Several university gait labs want a powered leg for above-knee amputees walking on a treadmill. They'll program the knee and ankle themselves, so we need a left leg with both joints driven, fed by cable from a 48 V bench supply, 400 W nominal for the two drives. It talks CAN to the lab computer and reports joint angles and shank load. Expect about five a year. This is a premium product: performance and safety come before cost.

The drives must walk an 85 kg wearer, and the structure must carry 115 kg. The knee bends from 0 to 120 degrees, with 19 N m continuous, 75 N m peak and 330 deg/s. The ankle goes 20 degrees toes up and 35 down, with 21 N m continuous, 130 N m peak and 360 deg/s. Peak torque and top speed needn't come together. Allow for 1350 N on the ball of the foot, with 45 N m sideways or 50 N m of twist at the knee. A stumble puts 4.1 kN and 200 N m sideways through the knee. If power or control fails, the wearer must sink, not drop; they always wear an overhead harness.

Keep it under 5.5 kg without cables, 570 mm from knee axis to sole, and 120 mm wide at the knee. It joins the socket through the standard prosthetic four-hole pattern, M6 on a 36 mm square, and the prosthetist must be able to align it with the usual tools. It lives in a dry lab, and a technician must reach the electronics without opening the joints. We have mills, lathes, a laser and printers, and outside firms for casting, moulding, sheet metal, heat treatment, plating, gears and circuit boards.

## Design

The leg has two hard jobs. The ankle must push off with 130 N m, and the knee must carry a sideways stumble without tilting its gearing. At five a year no mould or die pays for itself, so I mill and turn the structure from 7075-T6 and buy the motors, gears, bearings, foot blades and prosthetic adapters.

I split the leg into a knee module and an ankle module, joined by a standard double adapter. Pyramids at the socket and at both ends of the adapter give the prosthetist the usual set-screw alignment. The bought adapters are rated for 125 kg and the carbon foot for 115 kg.

**Getting 75 N m across a narrow knee**

Both joints use the same 30 mm, 200 W motor: 0.12 N m continuous, 0.97 N m at 35 A, and 16,500 rpm. Putting it in line with a strain wave set on the knee axis is the simplest layout. But a 100:1 set with its cup held gives 101:1, and 75 N m then needs 75 / (101 × 0.7) = 1.06 N m, more than the motor has. A 160:1 set would reach the peak, but only 0.12 × 161 × 0.7 = 13.5 N m continuous. A ball screw and crank also loses: over 120 degrees, a crank centred on its travel has only half its arm left at each end.

So the motor lies across the shank, 77.4 mm below the knee axis, and drives the strain wave set through a 16 to 36 tooth belt. The total is 2.25 × 101 = 227:1. Peak torque takes 75 / (227 × 0.7 × 0.0276) = 17 A, and 330 deg/s takes 12,500 rpm. The size 20 set is rated at 40 N m, so the 75 N m peaks must be checked against its maker's repeated-peak figure.

The set sits inside an 82 mm drum that belongs to the thigh. Hubs on the two side plates enter the drum from either side, so one plate has to come off. A milled frame between the plates closes the shank into a box. It also carries both knee stops, where rubber pads soften the landing before metal takes the load.

The drum's bearings are 40.5 mm apart. With 4.1 kN acting 49 mm off centre to either side, the outer one sees at most 4.1 × (49 + 21.5) / 40.5 = 7.1 kN and the inner one 6.9 kN. Ball bearings would let each hub tilt with its plate, and the flexspline is bolted to one of those hubs. I use crossed rollers, 35 x 60 x 10 and 30 x 55 x 10, with static ratings of 9.13 and 8.36 kN. They hold the hubs square, but the margin in a stumble is small.

**Push-off at the ankle**

A second size 20 strain wave set would see more than three times its rating at 130 N m, and a larger one puts mass where the wearer has to swing it. A 12 x 2.5 ball screw suits this shorter travel. Its nut carries a slider, and two links pull up on a heel crank with an effective arm of about 41 mm at neutral. The screw then pulls 130 / 0.041 = 3.2 kN, against 5.6 kN dynamic and 11 kN static.

A motor on top of the screw would add its 76 mm to the height. The leg is about 510 mm from knee axis to sole, so with the same adapter that would make 586 mm and miss the limit. The motor stands behind the screw instead and drives it through a 2:1 belt.

The ratio changes with the crank: about 149:1 at 20 degrees toes up, 208:1 at neutral and 269:1 at 35 degrees toes down. Peak torque needs 27 A at neutral. At full toes-up it would need 130 / (149 × 0.85 × 0.0276) = 37 A, which is too much. A polyurethane spring in front of the ankle is squeezed as the shin rolls forward and helps there. I estimate 60 N m from it at 10 degrees toes up, still to be tested.

The links lean, so they also push the slider sideways. Bronze shoes take that push on hard stainless liners, which keeps it off the ball nut. The housing is two milled halves that close round the slider and links. The trunnions and crank pin are ground, and run in composite bushes.

**Belts, boards and wires**

A belt pulls sideways on a 5 mm motor shaft, so a small bridge holds a second bearing beyond each motor pulley. The knee motor moves in slots to set its belt. The ankle motor sits on a sliding plate, and a window in the belt case lets a gauge reach the belt.

Every electric part rides on the shank, so no wire crosses a driven joint inside the leg. The two servo drives sit on a cover that cools them and comes off with four screws. The controller board comes off with its lid and two screws. Both joints have absolute encoders.

A thin aluminium can under the knee measures shank load. At 38 over 34 mm its wall is 226 mm², so 1350 N gives 6 MPa, or about 83 microstrain on average. That is small but readable with a 24-bit converter.

**Sinking instead of dropping**

Neither gear train can be trusted to hold without power. A locking brake would stop the knee dead in mid-stride and add mass. I use a relay for each motor that closes by itself and puts the phases across three 0.47 ohm resistors. One stop line holds both relays open, and it drops out if the bench stop is pressed, or if a supply, a drive or the controller fails. The drives' torque-off inputs run through the relays' auxiliary contacts, so a welded relay contact keeps the drives off. I estimate that the knee yields at about 100 deg/s under 75 N m.

**Putting it together**

The drum goes on the outer plate's hub first, then the strain wave set, frame and second side plate. Motor, belt, bridge and belt cover follow from outside. At the ankle, the screw, slider, links and rocker are built up in the open, and the two halves close round them. The ankle motor comes down on its plate and drops its belt over the screw's pulley, so a belt change leaves the halves shut. The motor's guard slides on from behind and is screwed to the plate's edges, so it moves with the plate when the belt is set.

**Against the brief**

- Knee torque: 75 N m is within the motor and drive, with the gear's peak rating to be confirmed. Continuous torque is 0.12 × 227 × 0.7 = 19 N m with the motor in free air. This motor is partly enclosed and there is no margin, so that isn't shown yet: its heat in this housing must be worked out, then tested, and if it's too high the knee needs a larger motor.
- Knee speed and range: 330 deg/s and 0 to 120 degrees, met.
- Ankle peak: the motor has 130 N m from neutral to toes down. Its belt then pulls up to 130 / (208 × 0.85 × 0.00764) = 96 N, which must be checked against the maker's rating before I call this met. At full toes-up it depends on the spring, so it is to be tested.
- Ankle continuous: at neutral the motor gives 0.12 × 208 × 0.85 = 21 N m in free air, with no margin, so that needs the same sum and test. Toes down it gives more. At 20 degrees toes up the motor alone gives 15 N m. The spring makes up push-off, but lifting the toes there works against it and misses the target. More gearing would cost the 360 deg/s and a larger motor adds mass, so I ask the labs: must the motor hold the toes up against the spring there?
- Ankle speed and range: 360 deg/s needs 60 × 269 = 16,100 rpm at full toes-down, just inside the motor's limit. But back-EMF then takes 1,686 × 0.0276 = 46.5 V, which leaves 1.5 V for windings, drive and tether. Their losses must be worked out, and if they're higher the motor needs a faster winding. The screw then turns at about 8,070 rpm, which is fast for its nut and sealed bearing, so their makers' limits must be checked before this is tested under load. The stops allow the full range, but toes up the motor has to squeeze the spring, so reaching 20 degrees without the wearer's weight is to be tested; if it fails, the spring must be softer.
- Walking loads: 1350 N acting 34 mm off centre puts at most 1.9 kN on a knee bearing. On the ball of the foot it also presses the knee on its extension stop with 1350 × 0.125 / 0.0473 = 3.6 kN, which adds up to 1.9 kN a bearing. At 3.8 kN the smaller bearing keeps a factor of 2.2. With 50 N m of twist the load is lower. On the ball of the foot, 1350 N × 0.125 m makes 169 N m at the ankle, so the spring or the toes-up stop must carry what the motor can't. The ankle housing's back is the part to watch: I estimate 140 MPa there at 130 N m, against about 200 MPa for two million strides. The load on the ball of the foot raises that to 140 × 169 / 130 = 182 MPa, so this isn't met yet: the back must be made thicker, with its section worked out for fatigue at 169 N m, and then tested; this adds some mass.
- Stumble: the plain couple leaves a factor of 1.2 on the bearings. With their own tilting moments I estimate 1.1. The bearings should hold, but this is the thinnest margin in the leg, and no larger inner bearing fits inside the drum's screws. Roller bearings under shock usually get a static factor of 2 or more, so this isn't met yet: the drum must grow to take larger bearings set further apart, worked out to that factor within the 120 mm, at some cost in mass. The model has neither the larger drum nor the thicker ankle back, and both must be in before anyone walks on the leg. The plates and dowels are still to be proof-tested.
- Mass: I budgeted 4.3 kg, and the pieces add up to about 4.9 kg. That is over my budget but under 5.5 kg. The larger drum and bearings and the thicker ankle back come on top, and must fit into the 0.6 kg that is left.
- Size: about 510 of 570 mm from knee axis to sole and 103.5 of 120 mm across the knee, both met.
- Supply and data: 48 V, two 200 W motors, CAN, joint angles and shank load, met.
- Socket and alignment: met, with hex keys and a 13 mm spanner for the one bolt in front of the ankle motor.
- Access to the electronics: met for the drives and the controller board. Each relay has one screw 2 mm behind the edge of the drives' window, so changing a relay without taking off the side plate is to be tested, and if no key reaches, the window must be widened and the drive cover's screw beside it moved.
- Power failure: my estimate covers only the knee at 75 N m. The sinking speed of both joints must be worked out under the wearer's whole weight, then tested.
- Cost: not costed.

Two limits belong in the manual. Steady walking asks the ankle motor for about 30 N m RMS, more than its 21 N m in free air, so it relies on the housing to cool it. It should warm by about 50 K, an estimate to be measured, and its bare can would be hot to touch. So a guard printed in PA6 stands 4 to 5 mm off the can's back and sides, with slots 4 mm wide that let air in but keep fingertips out. It stays open on top and toward the adapter, where the alignment tools go in, so the can must cool before anyone aligns the leg. The warming must be measured with the guard on, as it costs some cooling. Until then I can't say that the drives walk an 85 kg wearer steadily; a motor that runs too hot needs more cooling. The knee also won't lift a heavy wearer up a stair without the other leg or a rail.

design.py (build123d, millimetres) builds the pieces and their assembly, and ends with product, the parts list, where each made piece names the folder of its shop programs. Part 1 of 4:

FILE: design.py
"""Tethered powered knee and ankle prosthesis, left leg.

Knee: transverse motor, 2.25:1 belt, strain wave gear in the thigh drum. Ankle: upright motor, 2:1 belt, ball screw, slider and heel crank.
In the main pieces x points to the heel, z up the leg and y to the wearer's other leg.
"""

import math
from functools import cache

from build123d import *


LEAN, BEND, FOOT_TILT = 33, 16, 5  # shank from plumb, knee flexion, slope of the foot's seat
KNEE, ANKLE = (-2, 412), (-7, 0)  # x and z from the pylon's line at ankle height
KNEE_RANGE, TOES_UP, TOES_DOWN = 120, 20, 35
FIT, PRESS, N7, LEAD_IN = 0.04, 0.02, 0.01, 0.5  # play off a shaft, interference of pins and of bearing rings, chamfer at seats
PIN_PRESS, SNUG = 0.04, 0.01  # s6 on the pins in the foot rocker; play off the pilots that centre the strain wave set

# Metric threads, their clearance holes and screw heads
PITCH = {2: 0.4, 2.5: 0.45, 3: 0.5, 4: 0.7, 5: 0.8, 6: 1, 8: 1.25}
CLEAR = {2: 2.4, 2.5: 2.9, 3: 3.4, 4: 4.5, 5: 5.5, 6: 6.6, 8: 9}
CAP_HEAD = {2: 3.8, 2.5: 4.5, 3: 5.5, 4: 7, 5: 8.5, 6: 10}
BUTTON_HEAD = {4: (7.6, 2.2), 6: (10.5, 3.3)}
HEX_HEAD = {8: (13, 5.3)}
COUNTERBORE = {3: 6, 4: 7.5}
SUNK = 2.24  # ISO 10642 head across, in diameters
POINT = 140  # drill point

# Prosthetic adapters: the standard four-hole pattern, M6 on a 36 mm square, and its pyramid
FOUR_HOLE = 36
PYRAMID_BASE, PYRAMID_R, PYRAMID_FLANGE, DOME_R, DOME_CENTRE = 48, 6, 4, 25, -13.4
PYRAMID_TOP, PYRAMID_CORNERS, PYRAMID_HEIGHT, PYRAMID_SLOPE = 16, 21, 21, 12
RECEIVER_RIM, GRIP_HEIGHT = 7.5, 17  # rim and set screws' tips above the pyramid's seat
PYLON_D, PYLON_END_D, PYLON_END = 36, 39, 15
RECEIVER_D, RECEIVER_NECK, RECEIVER_BASE, RECEIVER_T = 34, 24, 50, 5
COLLAR, COLLAR_T, COLLAR_R = 54, 16, 9
COLLAR_BORE, TIE_DEPTH, TIE_W, TIE_LIP = 38, 4, 4, 3  # the groove into which the socket's fibres are tied

# Motor, 30 mm, 200 W: 16 mm pilot, M3 on a 24 mm circle
MOTOR_D, MOTOR_L, MOTOR_CAP = 30, 64, 12
MOTOR_PILOT, MOTOR_PCD, MOTOR_SHAFT, MOTOR_SHAFT_L, SHAFT_FLAT = 16, 24, 5, 23, (0.5, 9, 7)  # the flat's depth, start and length
SHAFT_PLAY = 0.02  # f7 off its shaft: pulley and bridge bearing slide on, so that no press loads the motor's own bearings
OUTLET_R, OUTLET_ANGLE = 19.5, 202  # where its lead leaves the cap
BRIDGE_LEG, BRIDGE_LEG_L, BRIDGE_T, BRIDGE_HUB, BRIDGE_H, BRIDGE_LIP = 5.8, 12.6, 3, 17, 18, 1  # carries the shaft's end against the belt's pull
BRIDGE_ROOM = 19  # its legs are hollowed to this round pulley and belt

# HTD 3M belts and pulleys
BELT_PITCH, BELT_W, BELT_BACK, BELT_LAND = 3, 9, 0.8, 0.38
BELT_TOOTH = [(0.35, 1.15), (0.65, 0.94), (0.88, 0.55), (1.1, 0)]
MOTOR_TEETH, KNEE_TEETH, SCREW_TEETH, KNEE_BELT, ANKLE_BELT = 16, 36, 32, 78, 55
PULLEY_L, PULLEY_FLANGE, PULLEY_RIM, PULLEY_BORE, GROOVE_DEPTH = 12.7, 1.2, 1.2, 8, 1.28
PULLEY_KEY, PULLEY_KEY_DEPTH, PULLEY_GAP = 2, 1.2, 0.5
TENSION = 2  # length of the slots that tighten a belt

# Strain wave cup set, size 20, with the M5 output holes that carry 147 N m by friction
RATIO, SPLINE_D, SPLINE_W, SPLINE_PCD, SPLINE_SCREWS, TEETH_D = 100, 70, 7.5, 62, 12, 50.8
CUP_DEPTH, CUP_BOSS, CUP_BOSS_T, CUP_BORE, CUP_PCD, CUP_SCREWS = 21.3, 32, 4.3, 16, 24, 8
WAVE_HUB, WAVE_L, WAVE_BORE, KEY, KEY_L, KEY_DEPTH = 21, 12.2, 9, 3, 10, 1.8
CLAMP_T, END_FLOAT = 2.5, 0.1

# Bearings and bushes as bore, outside, width
KNEE_BEARING, SUPPORT_BEARING = (35, 60, 10), (30, 55, 10)  # crossed rollers on the drum's outer and inner side keep tilt off the strain wave set
ROLLER, ABUTMENT = 3.8, 3  # their rollers' diameter, and the height of a shoulder that touches one ring only
INPUT_BEARING, END_BEARING, BRIDGE_BEARING, THRUST_BEARING = (8, 19, 6), (6, 13, 5), (MOTOR_SHAFT, 13, 4), (6, 24, 15)
ANKLE_BUSH, LINK_BUSH, BUSH_WALL = (12, 20, 12), (12, 20, 7), 1  # bore, flange, length
JOURNAL = 0.02  # f7 off the ground pins that run in these bushes

# Stop pads lie in pockets with room to bulge; squeezed by a fifth, they leave the load to the metal round them
PAD_W, PAD_T, PAD_SEAT, PAD_ROOM, KNEE_PAD_L, TRACK_PAD_L = 4.5, 3, 2.4, 2, 28, 16

# Knee drum, about the knee axis; angles count from the thigh's axis toward the heel
DRUM_R, DRUM_TOP, DRUM_TOP_L, PYRAMID_SHIFT = 41, 46, 60, 5
DRUM_HALF, COVER_T, COVER_PILOT, COVER_PCD = 24, 4, 64, 74
COVER_ANGLES = range(45, 286, 30)
COVER_CUT, COVER_CUT_ANGLE = 28, -10  # flat that lets the outer cover pass under the brow
BROW_R, INNER_BROW_R, BROW_ANGLE = 33, 36, -25
LUG_R, LUG_ANGLE = 52, -150
CUP_SEAT, DRUM_WEB, DRUM_BORE, LIP_BORE, LIP_T = -13.5, 8, 53, 52, 1.2
SPLINE_SEAT = CUP_SEAT + CUP_DEPTH
SPLINE_TOP = SPLINE_SEAT + SPLINE_W
BEARING_SEAT, SUPPORT_SEAT = KNEE_BEARING[2] - DRUM_HALF, SPLINE_TOP + LIP_T  # y of the covers' lips, on which the outer rings stop
SUPPORT_END = SUPPORT_SEAT + SUPPORT_BEARING[2]
NOTCH_W, NOTCH_FLOOR = 6.5, 22.5  # the spline screws' heads lie in notches beside the support bearing
MAGNET_RING, READER_GAP = (50, 60, 1.5), 0.6
RING_FACE = -DRUM_HALF - MAGNET_RING[2]

# Knee housing, side plate and frame, about the knee axis
FRAME_HALF, PLATE_T, BAY_Y = 25, 6, 43
PLATE_Y = FRAME_HALF + PLATE_T
HEAD_R, HOUSING_FRONT, HOUSING_REAR, HOUSING_BOTTOM = 31, -34, 52, -186
NAPE, WITHERS, SHOULDER, HAUNCH = (27, -46), (32, -66), (HOUSING_REAR, -103), (HOUSING_REAR, -157)
BAY_SLOPE, BAY_BEVEL, BEVEL_ANGLE = (-106, -123), 24, 30  # z from plate to bay, x where the rear bevel starts
NECK_BEVEL, NECK_ANGLE = [(27.5, NAPE[1]), (35, -100)], 15
GRIP_SLOT = (36, -132, 40, 8, 32)  # x, z, length, width, y of its floor
PANEL = [(-23.5, -140), (19, -140), (19, -173), (-18.5, -173)]
PANEL_T, PANEL_R = 1, 4
READER_W, READER_L, READER_T, READER_SCREWS = 9, 27, 3.5, [(0, 0), (0, -14)]
MOTOR_HOLE = 34
INPUT_SEAT, DRUM_GAP = 22.5, 0.5
OUTER_RECESS, INNER_RECESS, INNER_RECESS_R = RING_FACE - DRUM_GAP, SUPPORT_END + DRUM_GAP, 34.5  # y of the plates' faces round their hubs; the inner one also clears the spline screws
FRAME_FRONT, FRAME_WALL, FRAME_FLOOR, FLOOR_T, ROOF_R = -25, 3, -168, 9, 43
ROOF_SCREW, FLOOR_SCREW = (0, -49), (-20, -163.5)
ROOF_DOWEL, ROOF_DOWEL_DEPTH = (-10, -47), 4.4  # passes the load of both stops from the frame's roof to the plates; its hole in the housing is blind
LONG_SCREWS, DOWELS = [(-20.5, -118), (33, -163.5)], [(-20.5, -109.5), (41, -161), ROOF_DOWEL]
EXTENSION_ANGLE, FLEXION_ANGLE = -151, 195.3  # faces that carry the pads
EXTENSION_PAD, FLEXION_PAD = (47.3, 2), 31  # radius and y of one pad, and the other's place along the roof
LAND_R, LAND_RAMP, LAND_END, EAVE = DRUM_R + 0.7, (19, 25), 36.5, 41  # the roof is raised where the drum's top block lands, and drops under the pyramid's flange
CELL_ROOF, CELL_ROOM, TOWER_T, TOWER_HALF, TOWER_REAR = -156, 40, 8, 22, 26  # the load cell reaches up into a tower on the floor
POWER_SOCKET, SIGNAL_SOCKET = (10, -126, 16), (-10, -143, 15)  # y, z, thread
LEAD_SLOT, LEAD_W, LEAD_L, LEAD_FLOOR, BUSH_T = (41.5, 4), 10, 22, -156, 8  # the ankle's leads pass here with their plugs on
MOTOR_LEAD_Y, ENCODER_LEAD_Y = 9.5, 0
IMU, IMU_Z, IMU_SCREWS = (24, 32, 8), -79, [(7.5, 12), (-7.5, -12)]
DRIVE, DRIVE_BAY, DRIVE_PITCH, DRIVE_SCREWS = (35, 30), (9.5, -128.5), 30.5, [(-13, 10), (13, -10)]
DRIVE_COVER, DRIVE_COVER_T, DRIVE_POCKET, DRIVE_COVER_SCREWS = (52, 64), 6, 3, [(x, z) for x in (-21.5, 21.5) for z in (-24, 24)]
RELAY, RELAY_SPAN, RELAY_EAR, RELAY_SPOTS = (30, 14, 28), 36, 1.5, [(11.5, -104.5), (11.5, -119.5)]
RESISTOR, RESISTOR_SPAN, RESISTOR_SPOTS = (14, 40, 11), 28, (14, 30)  # their places down the frame's sloped back
GUARD_R, GUARD_Y, GUARD_WALL, GUARD_EAR, GUARD_CHAMFER = (22.5, 18.5), 52.5, 2, 3, 1.5
GUARD_SCREWS = [(x, z) for z in (-28, -80) for x in (-25, 25)]
BELT_Y = PLATE_Y + PULLEY_GAP + PULLEY_L / 2

# Controller board on the bay's lid
BOARD, BOARD_R, BOARD_AT, BOARD_T, BOARD_Y = (43, 50), 2, (-1, -154.5), 1.6, -35
HATCH, HATCH_R, LUG_WALL, LID_Y, LID_R, LID_GAP, LID_BOSS = (45, 56), 4.5, 4, -39, 4, 0.2, 8
SILL, SILL_T = -156, 3  # below this a wall shuts the bay off from the load cell's channel
BOARD_HOLES = [(x, y) for y in (20.5, -20.5) for x in (-17, 17)]
BOARD_PLUGS = {"tether": (0, 20, 7), "knee drive": (-14.95, 12.9, 6), "ankle drive": (-14.95, 5.9, 6), "knee encoder": (4.8, 12.9, 5), "ankle encoder": (15.6, 12.9, 5),
               "inertial unit": (1.5, 5.9, 4), "load cell": (13.7, 5.9, 8), "relays": (-4.75, 12.9, 3)}  # x, y and poles of each JST GH socket; a plug fits only sockets of its own kind

# Load cell between frame and pyramid, a can with rounded roots
CELL_H, CELL_CORNERS, CELL_BASE, CELL_TOP = 30, 60, 8, 6
CELL_D, CELL_BORE, CELL_ROOT, CELL_BORE_ROOT = 38, 34, 3, 1.5
CELL_PILOT, CELL_WAY, CELL_PCD, CELL_SCREWS, GAUGE_L = 12, 8, 22, 6, 5

# Ankle housing, from the pylon's line at ankle height
SHELL_FRONT, SHELL_REAR, SHELL_BACK, SHELL_TOP, LEDGE = -25, 24, 43, 138, 103
SHELL_Y, FORK_Y, FORK_R, FORK_SLOPE = 24, 30, 16, (49, 31)
SHELL_BEVEL = 20  # the angle of the bevelled back, which leaves a wall outside the link's pocket
RELIEF_R, RELIEF_DEPTH = 3.2, 1  # rounds the corner over the ledge, which every stride pulls open
WINDOW, POSTS, POST_D, BLOCK_SCREWS = (13, 43, 77), [(-12, 116), (12, 116)], 6.4, [(-15, 24), (4, 24)]
STEP_Y, PULLEY_Y, WALL_Y, GROOVE_Y, TRACK_Y, HOLLOW_Y = 13.5, 17.5, 19, 22.5, 22.5, 22  # depths of the steps inside
BOSS_Y, BOSS_R, WALL_BOTTOM = 16, 11, 12
TRACK_W, TRACK_MIDDLE, TRACK_R, LINER, BOND = 16, 83.7, 3.2, (71, 3.4, 1), 0.1  # the width between the liners; their length, width and thickness; their bond line
LOWER_STOP, UPPER_STOP, STOP_REAR = 57.2, POSTS[0][1] - POST_D / 2, 18.5  # the faces on which the carrier lands
BELT_WAY, BELT_WAY_DEPTH, SHANK_ROOM = [(10, STEP_Y), (10, 16), (SHELL_REAR, 13.8), (SHELL_REAR, STEP_Y)], 13, 7  # 1.4 clear of the belt's back
TOP_SCREWS = [(-FOUR_HOLE / 2, SHELL_TOP, 20), (FOUR_HOLE / 2, SHELL_TOP - BELT_WAY_DEPTH, 35)]  # x, where the thread starts, and length: the rear pair grips below the belt
TOP_T, TOP_DOWELS = 5, [(0, -20.7), (0, 20.7)]
CASE_REAR, CASE_HALF, CASE_WALL, CASE_R = 63, 20, 2.5, 6
CASE_SCREWS, LID_SCREWS = [(32, -8), (32, 8)], [(30, -16), (30, 16), (58, -15), (58, 15)]
CASE_WINDOW = (38, 12, 7)  # x, length and height, for the gauge that tries the belt
SHROUD_FRONT, SHROUD_T, SHROUD_LAP, SHROUD_SCREW = 34, 2, 2, (46, TOP_T / 2)  # the ankle motor's guard; it laps over the belt case, and is screwed to the motor plate's edges
SHROUD_SLOT, SHROUD_ROWS, SHROUD_SIDE, SHROUD_BACK = (22, 4), (23, 51), (39, 46, 53), (-10.5, -3.5, 3.5, 10.5)  # its vents, too narrow for a fingertip: z of their rows, x at the sides, y at the back
ENCODER_SCREWS, CLIP_SCREWS, CLIP_REACH = [(-17.5, 0), (3.5, 0)], [(13.5, 58), (13.5, 98)], 9.5
ENCODER_PILOT, ENCODER_H, ENCODER_GAP = 12, 8.5, 0.8

# Ball screw 12 x 2.5, its block, carrier and links
SCREW_D, SCREW_LEAD, NUT_D, NUT_L, NOSE_D, NOSE_L = 12, 2.5, 22, 19, 18, 8
BLOCK_BOTTOM, BLOCK_TOP, BLOCK_REAR, BLOCK_HALF, BLOCK_BORE, BLOCK_DOWEL = 17, 35, 20.5, 12.3, 19, (-5.5, 24)
ANVIL, ANVIL_R, ANVIL_ROOT, ANVIL_SLOPE = -43, 12, -20, 5  # the spring's end lies flat on it at 10 degrees toes up
THRUST_TOP, LOCK_NUT = 34.5, (10, 5.2, 7)  # the nut's flats, hexagon and height
RETAINER_NIP, RETAINER_LIP, RETAINER_BODY, RETAINER_MOUTH, NUT_ROOM, HORN_HALF = 0.02, 2.5, 9, 14, 0.4, 11.2  # the spigot is faced to suit its bearing, which it nips by so much
RETAINER_SCREWS = [(x, y) for x in (-15.5, 15.5) for y in (-8, 8)]
HORN_PADS, CARRIER_PADS = [(-16, 0), (16, 0)], [(-14, 0), (14, 0)]
CARRIER_D, CARRIER_HALF, CARRIER_TOP, CARRIER_UNDER, TRUNNION_END, TRUNNION_ROOT = 40, 11.5, 7, 4.5, 22.2, 0.5
SHOE_PIN, SHOE_Y = 6, 18.8
SHOE_L, SHOE_WAIST, SHOE_T, SHOE_R = 24, 16, 3.6, 6
LINK_L, LINK_W, LINK_EYE, LINK_T, LINK_Y = 96.5, 9, 9.5, 6, 12.6
BELT_Z = SHELL_TOP - PULLEY_GAP - PULLEY_L / 2

# Foot rocker and foot, about the ankle axis
CRANK, TOE_PIN, EAR_R, ROCKER_HALF, WEB_HALF, HUB_R = (46, -17), (-37, -17), 8, 23.5, 14.9, 10
ROCKER_FRONT, ROCKER_REAR, ROCKER_BOTTOM, ARCHES, ARCH_TOP = -30, 38, -37.5, [(-20, -6), (13, 25)], -31
ROCKER_TOP, FORK_FLOOR = CRANK[1] + EAR_R, CRANK[1] - EAR_R - 0.5
CRANK_EAR, CRANK_RAMP, CRANK_FLOOR, TOE_FORK = 10.5, (26, 43), -31, 17.5  # x between which the top rises to the crank's ears; the floor under the links' eyes
CRANK_TIP, CRANK_END, CRANK_NOSE = 10, 23, 26  # the pin's far end, where its press fits end, and where its nose does
CIRCLIP_GROOVE, CIRCLIP_T, CIRCLIP_BACK, CIRCLIP_LUG, CIRCLIP_GAP, CIRCLIP_EYE = (9.6, 1.1), 1, 1.8, (3, 3.3), 2.4, 1.5  # DIN 471 10 x 1
POCKET = (-15.5, 24, 37, 15)  # x, length, width, depth
SPRING_X, SPRING_D, SPRING_L = -26, 25, 32
SPRING_PIN, SPRING_FLANGE, SPRING_SPIGOT, SPRING_FLOOR = (10, 18), (26, 2.5), (8, 5), -13.5  # diameter and length of each step, and the floor under the flange
FOOT_BOLTS, FOOT_PLATE_T, FOOT_PLATE_W, BACKING = [(7, 0), (31, 0)], 7, 54, (44, 30, 5)
SHAFT_END, SHAFT_POCKET, HOLDER_D, HOLDER_L = 27, (6.1, 2), 9, 6
MAGNET, MAGNET_POCKET = (6, 3), (6.1, 2.5)  # the magnet is poled across its diameter
KEEL_TOP, KEEL_T, KEEL_W, TOE, HEEL = ROCKER_BOTTOM - FOOT_PLATE_T, 11, 58, (-168, -22), (55, -95)
SPLICE, SPLICE_SLOPE, SPLICE_T, HEEL_T, SPLICE_BOLTS = (-94, -47), 8, 6.4, 6, (-14, 14)  # where the heel blade is bolted under the keel

TETHER_D, MOTOR_LEAD_D, ENCODER_LEAD_D, CELL_LEAD_D, WIRE_D, HEADER_H = 7, 5, 2.5, 3, 2.2, 4
CLEAR_ANODISED = "#c9c7c1 anodised aluminium"
OUT, IN, UP, DOWN, BACK, FORE = (0, -1, 0), (0, 1, 0), (0, 0, 1), (0, 0, -1), (1, 0, 0), (-1, 0, 0)
STANDING, HANGING = (Align.CENTER, Align.CENTER, Align.MIN), (Align.CENTER, Align.CENTER, Align.MAX)


def polar(r, angle):
    """A point of the side view, at an angle from straight up toward the heel."""
    return r * math.sin(math.radians(angle)), r * math.cos(math.radians(angle))


def tangent(r, point, turn, centre=(0, 0)):
    """Where a line from the point touches the circle."""
    x, z = point[0] - centre[0], point[1] - centre[1]
    dx, dz = polar(r, math.degrees(math.atan2(x, z) + turn * math.acos(r / math.hypot(x, z))))
    return centre[0] + dx, centre[1] + dz


def ring(pcd, count, start=0):
    return [polar(pcd / 2, start + k * 360 / count) for k in range(count)]


def square(size, x=0):
    return [(x + a * size / 2, b * size / 2) for a, b in ((1, 1), (-1, 1), (-1, -1), (1, -1))]


def side(y):
    """The sketch plane of the side view, at y."""
    return Plane.XZ.offset(-y)


def across(y, spots):
    return [(x, y, z) for x, z in spots]


def level(z, spots):
    return [(x, y, z) for x, y in spots]


def facing(way, points):
    """Places whose z points out of a face."""
    return [Location(Plane(origin=p, z_dir=way)) for p in points]


def outline(*corners):
    """A polygon whose corners are (x, y), or (x, y, radius) if they are rounded."""
    points, runs = [Vector(*c[:2]) for c in corners], []
    for k, corner in enumerate(corners):
        p = points[k]
        a, b = (points[k - 1] - p).normalized(), (points[(k + 1) % len(points)] - p).normalized()
        half, r = math.radians(a.get_angle(b)) / 2, corner[2] if len(corner) > 2 else 0
        runs.append([p + a * r / math.tan(half), p + (a + b).normalized() * r * (1 / math.sin(half) - 1), p + b * r / math.tan(half)] if r else [p])
    edges = []
    for run, following in zip(runs, runs[1:] + runs[:1]):
        edges += [Edge.make_three_point_arc(*run)] if len(run) > 1 else []
        edges += [Edge.make_line(run[-1], following[0])] if (following[0] - run[-1]).length > 1e-6 else []
    face = Face(Wire(edges))
    return face if face.normal_at().Z > 0 else -face


def revolved(*profile):
    """A solid of revolution about z, from (radius, z) corners."""
    return Solid.revolve(Plane.XZ * outline(*profile), 360, Axis.Z)


def drill_tip(d, depth):
    return [(d / 2, -depth), (0, -depth - d / 2 / math.tan(math.radians(POINT / 2)))]


def drilled(d, depth):
    Cylinder(d / 2, depth, align=HANGING, mode=Mode.SUBTRACT)


def seat(d, depth, lead_in=LEAD_IN):
    """A bore with a lead-in."""
    add(revolved((0, 0), (d / 2 + lead_in, 0), (d / 2, -lead_in), (d / 2, -depth), (0, -depth)), mode=Mode.SUBTRACT)


def dowel_hole(d, depth):
    add(revolved((0, 0), (d / 2 + 0.3, 0), (d / 2, -0.3), *drill_tip(d, depth)), mode=Mode.SUBTRACT)


def tapped(size, engaged):
    """A blind thread for a screw that goes in so far: the tap passes the screw's tip, and the drill the tap's."""
    pitch = PITCH[size]
    thread = engaged + 1.6 * pitch
    add(revolved((0, 0), (size / 2, 0), (size / 2, -thread), ((size - pitch) / 2, -thread), *drill_tip(size - pitch, thread + 1.7 * pitch)), mode=Mode.SUBTRACT)


def countersunk(size, depth):
    r, head = CLEAR[size] / 2, SUNK * size / 2
    add(revolved((0, 0), (head, 0), (r, r - head), (r, -depth), (0, -depth)), mode=Mode.SUBTRACT)


def counterbored(size, depth):
    drilled(CLEAR[size], depth)
    drilled(COUNTERBORE[size], size)


def pad_pockets(length, *places):
    with BuildSketch() as pocket:
        SlotOverall(length + PAD_ROOM, PAD_W + PAD_ROOM, rotation=90)
    for place in places:
        extrude(place * pocket.sketch, amount=-PAD_SEAT, mode=Mode.SUBTRACT)


def pitch_radius(teeth):
    return teeth * BELT_PITCH / (2 * math.pi)


def centres(teeth, belt):
    """Distance from the motor's pulley to one of so many teeth, for a belt of so many."""
    r1, r2, c = pitch_radius(MOTOR_TEETH), pitch_radius(teeth), 50
    for _ in range(20):
        a = math.asin((r2 - r1) / c)
        c = (belt * BELT_PITCH - math.pi * (r1 + r2) - 2 * a * (r2 - r1)) / (2 * math.cos(a))
    return c


KNEE_CENTRES, ANKLE_CENTRES = centres(KNEE_TEETH, KNEE_BELT), centres(SCREW_TEETH, ANKLE_BELT)
KNEE_MOTOR, ANKLE_MOTOR = (0, -KNEE_CENTRES), (ANKLE_CENTRES, 0)
KNEE_MOTOR_SCREWS = [(x, z - KNEE_CENTRES) for x, z in ring(MOTOR_PCD, 3)]
ANKLE_MOTOR_SCREWS = [(x + ANKLE_CENTRES, y) for x, y in ring(MOTOR_PCD, 3, -90)]
COVER_SPOTS = [polar(COVER_PCD / 2, a) for a in COVER_ANGLES]
SPLINE_SPOTS, CUP_SPOTS = ring(SPLINE_PCD, SPLINE_SCREWS), ring(CUP_PCD, CUP_SCREWS, 180 / CUP_SCREWS)
CELL_SPOTS = ring(CELL_PCD, CELL_SCREWS, 90)
FLOOR_SPOTS = [(x - KNEE[0], y) for x, y in CELL_SPOTS]
BOARD_SPOTS = [(BOARD_AT[0] - x, BOARD_AT[1] + y) for x, y in BOARD_HOLES]
DRIVE_SPOTS = [(DRIVE_BAY[0], DRIVE_BAY[1] + sign * DRIVE_PITCH / 2) for sign in (1, -1)]
DRIVE_HOLES = [(x + a, z + b) for x, z in DRIVE_SPOTS for a, b in DRIVE_SCREWS]
DRIVE_COVER_SPOTS = [(DRIVE_BAY[0] + x, DRIVE_BAY[1] + z) for x, z in DRIVE_COVER_SCREWS]
RELAY_HOLES = [(x + sign * RELAY_SPAN / 2, z) for x, z in RELAY_SPOTS for sign in (-1, 1)]
BACK_RUN = Vector(SHOULDER[0] - WITHERS[0], 0, SHOULDER[1] - WITHERS[1])
BACK_PLANE = Plane(origin=(WITHERS[0], 0, WITHERS[1]), x_dir=BACK_RUN, z_dir=(-BACK_RUN.Z, 0, BACK_RUN.X))  # the frame's sloped back
RESISTOR_PLACES = [BACK_PLANE.location * Pos(along, 0, -FRAME_WALL) * Rot(180, 0, 0) for along in RESISTOR_SPOTS]
RESISTOR_HOLES = [BACK_PLANE.location * Pos(along, sign * RESISTOR_SPAN / 2) for along in RESISTOR_SPOTS for sign in (-1, 1)]
PAD_PLACES = [Rot(0, EXTENSION_ANGLE, 0) * Pos(0, EXTENSION_PAD[1], EXTENSION_PAD[0]) * Rot(0, 90, 0), Rot(0, FLEXION_ANGLE, 0) * Pos(-FLEXION_PAD, 0, LAND_R) * Rot(180, 0, 0)]
HORN_PAD_PLACES, CARRIER_PAD_PLACES = [Pos(p) for p in level(LOWER_STOP, HORN_PADS)], [Pos(p) for p in level(CARRIER_TOP, CARRIER_PADS)]
ANVIL_FACE = Pos(ANVIL_ROOT, 0, BLOCK_BOTTOM) * Rot(0, ANVIL_SLOPE, 0)
FOOT_PLACE, SPRING_PLACE = Pos(ANKLE[0], 0, ANKLE[1]) * Rot(0, -FOOT_TILT, 0), Pos(SPRING_X, 0, SPRING_FLOOR + SPRING_FLANGE[1])
IMU_SPOTS, IMU_LEAD = [(FRAME_FRONT, -a, IMU_Z + b) for a, b in IMU_SCREWS], (FRAME_FRONT, 0, IMU_Z - 11)
ANKLE_SEAT, KNEE_SEAT = SHELL_TOP + TOP_T, KNEE[1] + CELL_ROOF - CELL_H  # the pyramids' seats at both ends of the pylon
PYLON_L = KNEE_SEAT - ANKLE_SEAT - 2 * RECEIVER_RIM


# ---------------------------------------------------------------- thigh


def make_socket_collar():  # it is laminated into the wearer's socket, whose fibres are tied in under the lip
    with BuildPart() as collar:
        with BuildSketch():
            RectangleRounded(COLLAR, COLLAR, COLLAR_R)
            Circle(COLLAR_BORE / 2, mode=Mode.SUBTRACT)
        extrude(amount=COLLAR_T + TIE_W + TIE_LIP)
        with BuildSketch(Plane.XY.offset(COLLAR_T)):  # tie-in groove
            Rectangle(COLLAR, COLLAR)
            RectangleRounded(COLLAR - 2 * TIE_DEPTH, COLLAR - 2 * TIE_DEPTH, COLLAR_R - TIE_DEPTH, mode=Mode.SUBTRACT)
        extrude(amount=TIE_W, mode=Mode.SUBTRACT)
        with BuildSketch():  # recess for the receiver's flange
            RectangleRounded(RECEIVER_BASE + 0.3, RECEIVER_BASE + 0.3, COLLAR_R - 2)
        extrude(amount=RECEIVER_T, mode=Mode.SUBTRACT)
        with Locations(*facing(DOWN, level(RECEIVER_T, square(FOUR_HOLE)))):  # blind, to keep the resin out
            tapped(6, 16 - RECEIVER_T)
    return collar.part


def cover_room(core, play):
    """What the outer cover takes of the drum's face: all but the part under the top block."""
    with BuildSketch() as room:
        with Locations(Rot(0, 0, -COVER_CUT_ANGLE) * Pos(0, COVER_CUT + play)):
            Rectangle(4 * DRUM_R, 3 * DRUM_R, align=(Align.CENTER, Align.MAX))
        Circle(core + play)
        fillet([v for v in room.vertices() if abs(math.hypot(v.X, v.Y) - core - play) < 1e-3], 6 - play)
    return room.sketch


def make_knee_drum():
    corner = (DRUM_TOP_L / 2, DRUM_TOP)
    root = tangent(DRUM_R, corner, 1)
    heel = polar(LUG_R, LUG_ANGLE + 5)
    with BuildPart() as drum:
        with BuildSketch(side(0)) as profile:
            Circle(DRUM_R)
            add(outline(root, (*corner, 2), (-corner[0], DRUM_TOP, 2), (-root[0], root[1])))
            add(outline((0, 0), polar(DRUM_R - 1, LUG_ANGLE + 28), (*heel, 2), polar(LUG_R, LUG_ANGLE)))  # extension stop
            fillet([v for v in profile.sketch_local.vertices() if v.Y < -DRUM_R / 2 and v.X < 0 and abs(math.hypot(v.X, v.Y) - DRUM_R) < 1e-3], 3.2)
        extrude(amount=PLATE_Y, both=True)
        for sign, r in ((-1, BROW_R), (1, INNER_BROW_R)):  # the brows over both side plates clear them at full flexion
            with BuildSketch(side(sign * DRUM_HALF)):
                add(cover_room(r - 0.3, 0.3))
                with Locations(Rot(0, 0, -BROW_ANGLE)):
                    add(outline((0, 0), (0, r), (r - 5, r), (r - 5, 2 * r), (3 * r, 2 * r), (3 * r, 0)))
            extrude(amount=PLATE_Y - DRUM_HALF, dir=(0, sign, 0), mode=Mode.SUBTRACT)
        with BuildSketch(side(-DRUM_HALF)):
            add(cover_room(BROW_R - 0.3, 0.3))
        extrude(amount=COVER_T, dir=IN, mode=Mode.SUBTRACT)
        with Locations(*facing(OUT, [(0, COVER_T - DRUM_HALF, 0)])):
            seat(COVER_PILOT, SPLINE_SEAT - DRUM_WEB + DRUM_HALF - COVER_T)
            drilled(DRUM_BORE, 2 * DRUM_HALF)
        with Locations(*facing(IN, [(0, DRUM_HALF, 0)])):  # seat of the circular spline
            seat(SPLINE_D, DRUM_HALF - SPLINE_SEAT)
        with Locations(*facing(IN, across(SPLINE_SEAT, SPLINE_SPOTS))):
            tapped(3, 5.5)
        with Locations(*facing(OUT, across(COVER_T - DRUM_HALF, COVER_SPOTS))):
            tapped(3, 6)
        with Locations(*level(DRUM_TOP, square(FOUR_HOLE, PYRAMID_SHIFT))):
            tapped(6, 8)
    return drum.part


OUTER_COVER_LIP, OUTER_LIP_R, RING_SEAT_R = BEARING_SEAT + LIP_T, KNEE_BEARING[1] / 2 - ABUTMENT, MAGNET_RING[1] / 2 + 0.1
COVER_BORE, SUPPORT_BORE = KNEE_BEARING[1] - N7, SUPPORT_BEARING[1] - N7
# Behind the housing's head a collar holds the encoder's ring, which lies on the bearing's outer ring
OUTER_COVER_PROFILE = [(RING_SEAT_R + 0.3, RING_FACE), (HEAD_R, RING_FACE), (HEAD_R, -DRUM_HALF), (DRUM_R, -DRUM_HALF), (DRUM_R, COVER_T - DRUM_HALF),
                       ((COVER_PILOT - SNUG) / 2, COVER_T - DRUM_HALF), ((COVER_PILOT - SNUG) / 2, OUTER_COVER_LIP - LEAD_IN), (COVER_PILOT / 2 - LEAD_IN, OUTER_COVER_LIP),
                       (OUTER_LIP_R, OUTER_COVER_LIP), (OUTER_LIP_R, BEARING_SEAT), (COVER_BORE / 2, BEARING_SEAT), (COVER_BORE / 2, 0.3 - DRUM_HALF),
                       (RING_SEAT_R, -DRUM_HALF), (RING_SEAT_R, RING_FACE + 0.3)]


def make_outer_drum_cover():
    with BuildPart() as cover:
        with BuildSketch():
            add(outline(*OUTER_COVER_PROFILE))
        revolve(axis=Axis.Y)
        with BuildSketch(side(0)):
            add(cover_room(BROW_R - 0.3, 0))
        extrude(amount=PLATE_Y, mode=Mode.INTERSECT)
        with Locations(*facing(OUT, across(-DRUM_HALF, COVER_SPOTS))):
            countersunk(3, COVER_T)
    return cover.part


INNER_COVER_PROFILE = [(SUPPORT_BEARING[1] / 2 + LEAD_IN, SUPPORT_END), (HEAD_R, SUPPORT_END), (HEAD_R, DRUM_HALF), ((SPLINE_D - SNUG) / 2, DRUM_HALF),
                       ((SPLINE_D - SNUG) / 2, SPLINE_TOP + LEAD_IN), (SPLINE_D / 2 - LEAD_IN, SPLINE_TOP), (LIP_BORE / 2, SPLINE_TOP), (LIP_BORE / 2, SUPPORT_SEAT),
                       (SUPPORT_BORE / 2, SUPPORT_SEAT), (SUPPORT_BORE / 2, SUPPORT_END - LEAD_IN)]


def make_inner_drum_cover():
    with BuildPart() as cover:
        with BuildSketch():
            add(outline(*INNER_COVER_PROFILE))
        revolve(axis=Axis.Y)
        with BuildSketch(side(NOTCH_FLOOR)):
            with PolarLocations(SPLINE_PCD / 2, SPLINE_SCREWS):
                Rectangle((SPLINE_D - LIP_BORE) / 2, NOTCH_W)
        extrude(amount=SUPPORT_END - NOTCH_FLOOR, dir=IN, mode=Mode.SUBTRACT)
        with Locations(*facing(IN, across(NOTCH_FLOOR, SPLINE_SPOTS))):
            drilled(CLEAR[3], NOTCH_FLOOR - SPLINE_TOP)
    return cover.part


# ---------------------------------------------------------------- knee module


def make_clamp_ring():  # spreads the screws' load over the flexspline's boss, and may be no wider
    with BuildPart() as clamp:
        with BuildSketch():
            Circle(CUP_BOSS / 2)
            Circle(CUP_BORE / 2, mode=Mode.SUBTRACT)
            with Locations(*CUP_SPOTS):
                Circle(CLEAR[5] / 2, mode=Mode.SUBTRACT)
        extrude(amount=CLAMP_T)
    return clamp.part


END_SEAT = CUP_SEAT + 3  # y of the pilot's face, in which the input shaft's end bearing sits
INPUT_MOUTH = INPUT_SEAT - 1  # y at which its other bearing's seat begins
INPUT_STEPS = [(END_BEARING[0], END_SEAT - END_BEARING[2]), (8, END_SEAT), (12, SPLINE_SEAT - 3), (WAVE_BORE - 0.01, SPLINE_SEAT), (INPUT_BEARING[0], SPLINE_SEAT + WAVE_L - 0.3),
               (PULLEY_BORE - 0.02, INPUT_SEAT + INPUT_BEARING[2] + 1)]  # diameter, and where it starts
INPUT_END, KEY_AT = BELT_Y + PULLEY_L / 2, SPLINE_SEAT + WAVE_L / 2
INPUT_KEYWAYS = [(WAVE_BORE / 2 - KEY_DEPTH, KEY_AT, KEY), (PULLEY_BORE / 2 - PULLEY_KEY_DEPTH, BELT_Y, PULLEY_KEY)]  # floor, place and width
SPACER = (INPUT_BEARING[0] + 0.1, 11, INPUT_SEAT - SPLINE_SEAT - WAVE_L - END_FLOAT)


def stepped(steps, end):
    """Half the section of a shaft along z, with both ends chamfered."""
    points = [p for (d, start), (_, stop) in zip(steps, [*steps[1:], (0, end)]) for p in ((d / 2, start), (d / 2, stop))]
    (r0, z0), (r1, z1) = points[0], points[-1]
    return [(0, z0), (r0 - LEAD_IN, z0), (r0, z0 + LEAD_IN), *points[1:-1], (r1, z1 - LEAD_IN), (r1 - LEAD_IN, z1), (0, z1)]


def keyway(floor, place, width):
    """A DIN 6885 keyway in a shaft along z."""
    with BuildSketch() as slot:
        with Locations((0, place)):
            SlotOverall(KEY_L, width, rotation=90)
    extrude(Plane.YZ.offset(floor) * slot.sketch, amount=width, mode=Mode.SUBTRACT)


def make_input_shaft():
    with BuildPart() as shaft:
        with BuildSketch(Plane.XZ):
            add(outline(*stepped(INPUT_STEPS, INPUT_END)))
        revolve(axis=Axis.Z)
        for sizes in INPUT_KEYWAYS:
            keyway(*sizes)
    return shaft.part


def sleeve(bore, d, length):
    with BuildPart() as tube:
        Cylinder(d / 2, length, align=STANDING)
        Hole(bore / 2)
    return tube.part


def make_input_spacer():
    return sleeve(*SPACER)


def knee_outline():
    throat = (HOUSING_FRONT, -60)
    with BuildSketch() as plate:
        Circle(HEAD_R)
        add(outline(tangent(HEAD_R, throat, 1), (*throat, 100), (HOUSING_FRONT, -150, 60), (-27, HOUSING_BOTTOM, 4), (HOUSING_REAR - HAUNCH[1] + HOUSING_BOTTOM, HOUSING_BOTTOM, 4),
                    (*HAUNCH, 4), (*SHOULDER, 4), (*WITHERS, 40), (*NAPE, 30), tangent(HEAD_R, NAPE, -1)))
    return plate.sketch


def bevel_plane(start, end, y, angle):
    """The plane that falls away toward the heel from a line in the face at y."""
    (x0, z0), (x1, z1) = start, end
    along = Vector(x1 - x0, 0, z1 - z0).normalized()
    normal = Vector(-along.Z, 0, along.X) * math.sin(math.radians(angle)) + Vector(0, math.copysign(math.cos(math.radians(angle)), y), 0)
    return Plane(origin=(x0, y, z0), x_dir=along, z_dir=normal)


NECK_PLANE, BAY_BEVEL_PLANE = bevel_plane(*NECK_BEVEL, -PLATE_Y, NECK_ANGLE), bevel_plane((BAY_BEVEL, 0), (BAY_BEVEL, -1), -BAY_Y, BEVEL_ANGLE)
BAY_SLOPE_PLANE = Plane(origin=(0, -PLATE_Y, BAY_SLOPE[0]), z_dir=(0, BAY_SLOPE[1] - BAY_SLOPE[0], BAY_Y - PLATE_Y))


def hub_profile(bore, root, shoulder, end):
    """Half the section of a side plate's hub, up to the end of the bearing's seat."""
    r = (bore - SNUG) / 2  # a push fit: the side plate comes off without a puller
    return [(0, root), (bore / 2 + ABUTMENT, root), (bore / 2 + ABUTMENT, shoulder), (r, shoulder), (r, end + math.copysign(LEAD_IN, root)), (r - LEAD_IN, end)]


def hub_recess(r):
    """Room in a plate's head for what stands out of the drum; it runs out square to both edges."""
    with BuildSketch() as recess:
        Circle(r)
        Rectangle(3 * r, r)
    return recess.sketch


def lid_outline(gap):
    """The bay's flat face, up to the crests of its slope and its bevel."""
    x, z = BAY_BEVEL - gap, BAY_SLOPE[1] - gap
    with BuildSketch() as lid:
        add(knee_outline())
        add(outline((x, z, LID_R - gap), (2 * HOUSING_FRONT, z), (2 * HOUSING_FRONT, 2 * HOUSING_BOTTOM), (x, 2 * HOUSING_BOTTOM)), mode=Mode.INTERSECT)
    return lid.sketch


def make_bay_lid():  # two screws take it off, with the controller on it
    with BuildPart() as lid:
        with BuildSketch(side(LID_Y)):
            add(lid_outline(LID_GAP))
        extrude(amount=BAY_Y + LID_Y)
        with BuildSketch(side(LID_Y)):
            with Locations(*BOARD_SPOTS):
                Circle(LID_BOSS / 2)
        extrude(amount=BOARD_Y - LID_Y, dir=IN)
        with BuildSketch(side(-BAY_Y)):
            add(outline(*[(*p, PANEL_R) for p in PANEL]))
        extrude(amount=PANEL_T, dir=IN, mode=Mode.SUBTRACT)
        with Locations(*facing(OUT, across(-BAY_Y, BOARD_SPOTS[:2]))):
            counterbored(3, BAY_Y + BOARD_Y)
        with Locations(*facing(IN, across(BOARD_Y, BOARD_SPOTS[2:]))):
            tapped(3, 5 - BOARD_T)
    return lid.part

def make_knee_housing():
    pilot = (CUP_BORE - SNUG) / 2
    with BuildPart() as housing:
        with BuildSketch(side(-FRAME_HALF)):
            add(knee_outline())
        extrude(amount=PLATE_T)
        with BuildPart(mode=Mode.SUBTRACT):  # the neck's rear edge is bevelled, from the nape down
            with Locations((0, 0, NAPE[1])):
                Box(3 * HOUSING_REAR, 3 * BAY_Y, -HOUSING_BOTTOM, align=HANGING)
            split(bisect_by=NECK_PLANE)
        with BuildPart():  # the bay for the controller
            with BuildSketch(side(-FRAME_HALF)):
                add(knee_outline())
            extrude(amount=BAY_Y - FRAME_HALF)
            split(bisect_by=BAY_SLOPE_PLANE, keep=Keep.BOTTOM)
        split(bisect_by=BAY_BEVEL_PLANE, keep=Keep.BOTTOM)
        with BuildSketch(side(OUTER_RECESS)):
            add(hub_recess(HEAD_R + DRUM_GAP))
        extrude(amount=PLATE_T, dir=IN, mode=Mode.SUBTRACT)
        with BuildSketch():  # hub for the drum's bearing, with the flexspline's pilot
            add(outline(*hub_profile(KNEE_BEARING[0], OUTER_RECESS, -DRUM_HALF, CUP_SEAT), (pilot, CUP_SEAT), (pilot, END_SEAT - 0.3), (pilot - 0.3, END_SEAT), (0, END_SEAT)))
        revolve(axis=Axis.Y)
        with BuildSketch(side(LID_Y)):  # the lid's bed
            add(lid_outline(0))
        extrude(amount=BAY_Y + LID_Y, mode=Mode.SUBTRACT)
        with BuildSketch(side(-GRIP_SLOT[4])):
            with Locations(GRIP_SLOT[:2]):
                SlotOverall(*GRIP_SLOT[2:4], rotation=90)
        extrude(amount=BAY_Y, mode=Mode.SUBTRACT)
        with BuildSketch(side(-PLATE_Y)):  # bed of the encoder's reader
            SlotCenterPoint((0, -READER_L / 2), (0, 0), READER_W)
        extrude(amount=READER_T, dir=IN, mode=Mode.SUBTRACT)
        with BuildSketch(side(-FRAME_HALF)):  # ways for the motor, its lead and the reader's nose
            with Locations(KNEE_MOTOR):
                Circle(MOTOR_HOLE / 2)
            x, z = polar(OUTLET_R, OUTLET_ANGLE)
            with Locations((KNEE_MOTOR[0] + x / 2, KNEE_MOTOR[1] + z / 2)):
                SlotCenterToCenter(OUTLET_R, 7, rotation=90 - OUTLET_ANGLE)
            with Locations((0, -READER_L)):
                Circle(READER_W / 2)
        extrude(amount=PLATE_T, mode=Mode.SUBTRACT)
        with BuildSketch(side(-FRAME_HALF)):  # pocket behind the neck, and the groove for the reader's lead
            add(outline((-21, -56, 5), (23, -58, 5), (32, -97, 5), (-21, -97, 5)))
            SlotCenterPoint((7, -44.5), (0, -READER_L), 4)
        extrude(amount=3, mode=Mode.SUBTRACT)
        with BuildSketch(side(BOARD_Y + BOARD_T)):  # room for the board
            with Locations(BOARD_AT):
                RectangleRounded(*HATCH, HATCH_R)
        extrude(amount=BAY_Y, mode=Mode.SUBTRACT)
        w, h, x, z = HATCH[0] / 2, HATCH[1] / 2, BOARD_HOLES[1][0] - LUG_WALL, BOARD_HOLES[1][1] - LUG_WALL
        for y, low in ((-FRAME_HALF - SILL_T, -h), (-FRAME_HALF, SILL - BOARD_AT[1])):  # it goes on past two lugs for the lid's screws, and opens into the frame above the sill
            with BuildSketch(side(y)):
                with Locations(BOARD_AT):
                    add(outline((x, h, 3.2), (-x, h, 3.2), (-x, z, 3), (-w, z, 3.2), (-w, low, HATCH_R), (w, low, HATCH_R), (w, z, 3.2), (x, z, 3)))
            extrude(amount=BAY_Y, mode=Mode.SUBTRACT)
        with Locations(*facing(OUT, across(BOARD_Y + BOARD_T, BOARD_SPOTS[:2]))):  # M3 through
            drilled(3, BAY_Y - FRAME_HALF)
        with Locations(*facing(OUT, across(-PLATE_Y, [ROOF_SCREW]))):
            countersunk(4, PLATE_T)
        with Locations(*facing(OUT, across(READER_T - PLATE_Y, READER_SCREWS))):
            tapped(2, 3.5)
        with Locations(*facing(IN, across(-FRAME_HALF, LONG_SCREWS))):
            tapped(4, 8)
        with Locations(*facing(IN, across(-FRAME_HALF, RELAY_HOLES))):
            tapped(2.5, 5 - RELAY_EAR)
        with Locations(*facing(IN, across(-FRAME_HALF, DOWELS[:-1]))):
            dowel_hole(4 + 0.02, 5)
        with Locations(*facing(IN, across(-FRAME_HALF, [ROOF_DOWEL]))):
            dowel_hole(4 + 0.02, ROOF_DOWEL_DEPTH)
        with Locations(*facing(IN, across(CUP_SEAT, CUP_SPOTS))):
            tapped(5, 14 - CLAMP_T - CUP_BOSS_T)
        with Locations(*facing(IN, [(0, END_SEAT, 0)])):
            seat(END_BEARING[1] - N7, END_BEARING[2], 0.3)
            drilled(END_BEARING[1] - 3, END_BEARING[2] + 1)
    return housing.part


def make_side_plate():
    with BuildPart() as plate:
        with BuildSketch(side(PLATE_Y)):
            add(knee_outline())
            with Locations(KNEE_MOTOR):
                SlotCenterToCenter(TENSION, MOTOR_PILOT + 0.1, rotation=90, mode=Mode.SUBTRACT)
                Rectangle(CLEAR[3], MOTOR_PCD / 2, align=(Align.CENTER, Align.MIN), mode=Mode.SUBTRACT)  # the upper screw's slot opens into the pilot's
            with Locations(*KNEE_MOTOR_SCREWS):
                SlotCenterToCenter(TENSION, CLEAR[3], rotation=90, mode=Mode.SUBTRACT)
            with Locations(DRIVE_BAY):  # both drives come out through this window
                RectangleRounded(DRIVE[0] + 1, DRIVE[1] + DRIVE_PITCH + 1, 3.5, mode=Mode.SUBTRACT)
        extrude(amount=PLATE_T)
        with BuildSketch(side(INNER_RECESS)):
            add(hub_recess(INNER_RECESS_R))
        extrude(amount=PLATE_T, mode=Mode.SUBTRACT)
        with BuildSketch():  # the hub's shoulder is faced to suit the closed drum, for 0 to 0.03 of end float
            add(outline(*hub_profile(SUPPORT_BEARING[0], INNER_RECESS, SUPPORT_END, SUPPORT_SEAT), (0, SUPPORT_SEAT)))
        revolve(axis=Axis.Y)
        with BuildSketch(side(FRAME_HALF)):  # lightening pockets
            add(outline((35.5, -98, 4), (44, -98, 4), (48, -108, 5), (48, -155, 4), (35.5, -155, 4)))
            add(outline((-14, -165, 4), (27, -165, 4), (27, -183, 4), (-14, -183, 4)))
        extrude(amount=3, dir=IN, mode=Mode.SUBTRACT)
        with Locations(*facing(OUT, [(0, SUPPORT_SEAT, 0)])):
            drilled(WAVE_HUB + 3, INPUT_MOUTH - SUPPORT_SEAT)
            drilled(INPUT_BEARING[1] - 3.5, PLATE_Y - SUPPORT_SEAT)
        with Locations(*facing(OUT, [(0, INPUT_MOUTH, 0)])):
            seat(INPUT_BEARING[1] - N7, INPUT_SEAT + INPUT_BEARING[2] - INPUT_MOUTH)
        with Locations(*facing(IN, across(PLATE_Y, [*LONG_SCREWS, ROOF_SCREW, FLOOR_SCREW]))):
            counterbored(4, PLATE_T)
        with Locations(*facing(IN, across(PLATE_Y, [*GUARD_SCREWS, *DRIVE_COVER_SPOTS]))):  # M3 through
            drilled(3, PLATE_T)
        with Locations(*facing(OUT, across(FRAME_HALF, DOWELS))):
            seat(4 + 0.02, PLATE_T, 0.3)
    return plate.part


DRIVE_COVER_HOLES = [(x - DRIVE_BAY[0], DRIVE_BAY[1] - z) for x, z in (*DRIVE_HOLES, *DRIVE_COVER_SPOTS)]


def make_drive_cover():  # it carries and cools both drives, which are wired outside the leg
    with BuildPart() as cover:
        with BuildSketch():
            RectangleRounded(*DRIVE_COVER, 5)
        extrude(amount=DRIVE_COVER_T)
        with BuildSketch():
            RectangleRounded(DRIVE[0] + 0.5, DRIVE[1] + DRIVE_PITCH + 0.5, 3.2)
        extrude(amount=DRIVE_POCKET, mode=Mode.SUBTRACT)
        with Locations(*level(DRIVE_COVER_T, DRIVE_COVER_HOLES)):
            countersunk(3, DRIVE_COVER_T)
    return cover.part


BRIDGE_SPOTS = ring(MOTOR_PCD, 3, 90)


def make_motor_bridge():  # the motor's screws hold it, and one leg stands inside the belt's loop
    with BuildPart() as bridge:
        with BuildSketch(Plane.XY.offset(BRIDGE_LEG_L)) as arms:
            Circle(BRIDGE_HUB / 2)
            with PolarLocations(MOTOR_PCD / 4, len(BRIDGE_SPOTS)):
                SlotCenterToCenter(MOTOR_PCD / 2, BRIDGE_LEG)
            fillet([v for v in arms.vertices() if abs(math.hypot(v.X, v.Y) - BRIDGE_HUB / 2) < 1e-3], 3.2)
        extrude(amount=BRIDGE_T)
        with Locations((0, 0, BRIDGE_LEG_L)):
            Cylinder(BRIDGE_HUB / 2, BRIDGE_H - BRIDGE_LEG_L, align=STANDING)
        with Locations(*BRIDGE_SPOTS):
            Cylinder(BRIDGE_LEG / 2, BRIDGE_LEG_L, align=STANDING)
            Hole(CLEAR[3] / 2)
        Cylinder(BRIDGE_ROOM / 2, BRIDGE_LEG_L, align=STANDING, mode=Mode.SUBTRACT)
        with Locations(*facing(DOWN, [(0, 0, BRIDGE_LEG_L)])):  # the bearing is bonded on the shaft, and floats in this seat
            seat(BRIDGE_BEARING[1], BRIDGE_H - BRIDGE_LIP - BRIDGE_LEG_L, 0.3)
            drilled(BRIDGE_BEARING[1] - 2, BRIDGE_H)
    return bridge.part


def roof(along, r, *radius):
    p = (Rot(0, FLEXION_ANGLE, 0) * Pos(-along, 0, r)).position
    return p.X, p.Z, *radius


def make_knee_frame():
    front, rear, floor, tower = FRAME_FRONT + FRAME_WALL, HOUSING_REAR - FRAME_WALL, FRAME_FLOOR + FLOOR_T, CELL_ROOF + TOWER_T
    mitre = FRAME_WALL * math.tan(math.atan2(BACK_RUN.X, -BACK_RUN.Z) / 2)
    with BuildPart() as frame:
        with BuildSketch(side(0)):
            add(outline((FRAME_FRONT, FRAME_FLOOR, 2), (HOUSING_REAR - HAUNCH[1] + FRAME_FLOOR, FRAME_FLOOR, 4), (*HAUNCH, 4), (*SHOULDER, 4), (*WITHERS, 40), roof(EAVE, ROOF_R),
                        roof(LAND_END, LAND_R), roof(LAND_RAMP[1], LAND_R, 6), roof(LAND_RAMP[0], ROOF_R, 12), roof(0, ROOF_R), polar(ROOF_R - 1, EXTENSION_ANGLE - 5),
                        polar(ROOF_R - 1, EXTENSION_ANGLE), (FRAME_FRONT, FRAME_FRONT / math.tan(math.radians(EXTENSION_ANGLE)))))
            Circle(ROOF_R, mode=Mode.SUBTRACT)
            add(outline((front, -49, 4.5), (-6, -53.5, 6), (26.3, -55.5, 4.5), (WITHERS[0] - FRAME_WALL, WITHERS[1] - mitre, 40), (rear, SHOULDER[1] - mitre, 5), (rear, LEAD_FLOOR, 4.5),
                        (TOWER_REAR, LEAD_FLOOR, 4.5), (TOWER_REAR, tower, 3), (front, tower, 4.5), (front, -126, 4.5), (-16, -122, 3), (-16, -106, 3), (front, -102, 4.5)), mode=Mode.SUBTRACT)
        extrude(amount=FRAME_HALF, both=True)
        for sign in (-1, 1):  # the lower drive and the board's leads pass beside the tower
            with BuildSketch(side(sign * TOWER_HALF)):
                add(outline((front, tower + 10), (front, floor, 4.5), (34, floor, 4.5), (36, LEAD_FLOOR, 2), (40, LEAD_FLOOR), (40, tower + 10)))
            extrude(amount=FRAME_HALF - TOWER_HALF, dir=(0, sign, 0), mode=Mode.SUBTRACT)
        pad_pockets(KNEE_PAD_L, *PAD_PLACES)
        with Locations(*RESISTOR_HOLES):
            countersunk(3, FRAME_WALL + 1)
        with Locations(*facing(IN, across(FRAME_HALF, LONG_SCREWS))):
            drilled(CLEAR[4], 2 * FRAME_HALF)
        with Locations(*facing(IN, across(FRAME_HALF, [ROOF_SCREW, FLOOR_SCREW])), *facing(OUT, across(-FRAME_HALF, [ROOF_SCREW]))):
            tapped(4, 8)
        with Locations(*facing(IN, across(FRAME_HALF, DOWELS)), *facing(OUT, across(-FRAME_HALF, DOWELS))):
            dowel_hole(4 - PRESS, 7)
        with Locations(*facing(DOWN, [(-KNEE[0], 0, FRAME_FLOOR)])):  # it stays 1 clear of the load cell's wall
            drilled(CELL_ROOM, CELL_ROOF - FRAME_FLOOR)
        with Locations(*facing(DOWN, level(CELL_ROOF, FLOOR_SPOTS))):  # M5 through
            drilled(5, TOWER_T)
        with Locations(*facing(DOWN, [(-KNEE[0], 0, CELL_ROOF)])):
            seat(CELL_PILOT, TOWER_T)
        with BuildSketch(Plane.XY.offset(FRAME_FLOOR)):
            with Locations(LEAD_SLOT):
                SlotOverall(LEAD_L, LEAD_W, rotation=90)
        extrude(amount=LEAD_FLOOR - FRAME_FLOOR + 2, mode=Mode.SUBTRACT)
        for y, z, d in (POWER_SOCKET, SIGNAL_SOCKET):
            with Locations(*facing(BACK, [(HOUSING_REAR, y, z)])):
                drilled(d + 0.2, FRAME_WALL + 4)
        with Locations(*facing(FORE, IMU_SPOTS)):  # M2.5 through
            drilled(2.5, FRAME_WALL)
        with Locations(*facing(FORE, [IMU_LEAD])):  # for the inertial unit's lead and its plug
            drilled(8, FRAME_WALL)
    return frame.part


def guard_outline(less):
    big, small = (r - less for r in GUARD_R)
    angle = math.degrees(math.acos((small - big) / KNEE_CENTRES))
    (x0, z0), (x1, z1) = polar(big, angle), polar(small, angle)
    with BuildSketch() as guard:
        Circle(big)
        with Locations(KNEE_MOTOR):
            Circle(small)
        add(outline((x0, z0), (x1, z1 - KNEE_CENTRES), (-x1, z1 - KNEE_CENTRES), (-x0, z0)))
    return guard.sketch


def make_belt_cover():
    with BuildPart() as cover:
        with BuildSketch(side(PLATE_Y)) as foot:
            add(guard_outline(0))
            for x, z in GUARD_SCREWS[1::2]:
                SlotCenterPoint((0, z), (x, z), 8)
            fillet([v for v in foot.sketch_local.vertices() if any(abs(abs(v.Y - z) - 4) < 1e-3 and abs(v.X) < x - 0.1 for x, z in GUARD_SCREWS[1::2])], 3.2)
        extrude(amount=GUARD_EAR, dir=IN)
        with BuildSketch(side(PLATE_Y)):
            add(guard_outline(0))
        extrude(amount=GUARD_Y - PLATE_Y, dir=IN)
        chamfer(cover.edges().group_by(Axis.Y)[-1], GUARD_CHAMFER)
        with BuildSketch(side(PLATE_Y)):
            add(guard_outline(GUARD_WALL))
        extrude(amount=GUARD_Y - GUARD_WALL - PLATE_Y, dir=IN, mode=Mode.SUBTRACT)
        with Locations(*facing(IN, across(PLATE_Y + GUARD_EAR, GUARD_SCREWS))):
            drilled(CLEAR[3], GUARD_EAR)
    return cover.part


def make_black_panel():
    with BuildPart() as panel:
        with BuildSketch():
            add(outline(*[(x - BOARD_AT[0], z - BOARD_AT[1], PANEL_R) for x, z in PANEL]))
            offset(amount=-0.2)
        extrude(amount=PANEL_T)
    return panel.part


def pad(length):
    """Cut from sheet of 70 Shore A, which bears 2 MPa when the metal lands."""
    with BuildPart() as block:
        with BuildSketch():
            SlotOverall(length, PAD_W, rotation=90)
        extrude(amount=PAD_T)
    return block.part


def make_knee_pad():
    return pad(KNEE_PAD_L)


def make_track_pad():
    return pad(TRACK_PAD_L)


def make_cable_bush():  # it opens at its two slits, goes round both leads, and grips them once it is pressed into the frame
    with BuildPart() as grommet:
        with BuildSketch():
            SlotOverall(LEAD_L + 0.3, LEAD_W + 0.3, rotation=90)
            for y, d in ((MOTOR_LEAD_Y, MOTOR_LEAD_D), (ENCODER_LEAD_Y, ENCODER_LEAD_D)):
                with Locations((0, y - LEAD_SLOT[1])):
                    Circle(d / 2, mode=Mode.SUBTRACT)
                    Rectangle(LEAD_W, 0.4, align=(Align.MIN, Align.CENTER), mode=Mode.SUBTRACT)
        extrude(amount=BUSH_T)
    return grommet.part


def make_controller_board():
    with BuildPart() as board:
        with BuildSketch():
            RectangleRounded(*BOARD, BOARD_R)
            with Locations(*BOARD_HOLES):
                Circle(1.6, mode=Mode.SUBTRACT)
        extrude(amount=BOARD_T)
    return board.part


CELL_SPIGOT, CELL_CEILING = CELL_H + 2, CELL_H - CELL_TOP
CELL_OUTSIDE = [(CELL_PILOT / 2 - LEAD_IN, CELL_SPIGOT), ((CELL_PILOT - FIT) / 2, CELL_SPIGOT - LEAD_IN), ((CELL_PILOT - FIT) / 2, CELL_H), (CELL_D / 2, CELL_H),
                (CELL_D / 2, CELL_BASE, CELL_ROOT), (CELL_CORNERS / 2, CELL_BASE)]
CELL_INSIDE = [(CELL_BORE / 2, 0), (CELL_BORE / 2, CELL_CEILING, CELL_BORE_ROOT), (CELL_WAY / 2, CELL_CEILING)]
GAUGE_Z = (CELL_BASE + CELL_ROOT + CELL_CEILING - CELL_BORE_ROOT) / 2  # the middle of the plain wall


def make_load_cell():
    with BuildPart() as cell:
        with BuildSketch(Plane.XZ):
            add(outline(*CELL_OUTSIDE, (CELL_CORNERS / 2, 0), *CELL_INSIDE, (CELL_WAY / 2, CELL_SPIGOT)))
        revolve(axis=Axis.Z)
        Box(PYRAMID_BASE, PYRAMID_BASE, CELL_SPIGOT, align=STANDING, mode=Mode.INTERSECT)
        with Locations(*facing(DOWN, level(CELL_CEILING, CELL_SPOTS))):  # these screws go in through the bore
            drilled(CLEAR[5], CELL_TOP)
        with Locations(*facing(DOWN, level(0, square(FOUR_HOLE)))):  # M6 through
            drilled(6, CELL_BASE)
    return cell.part
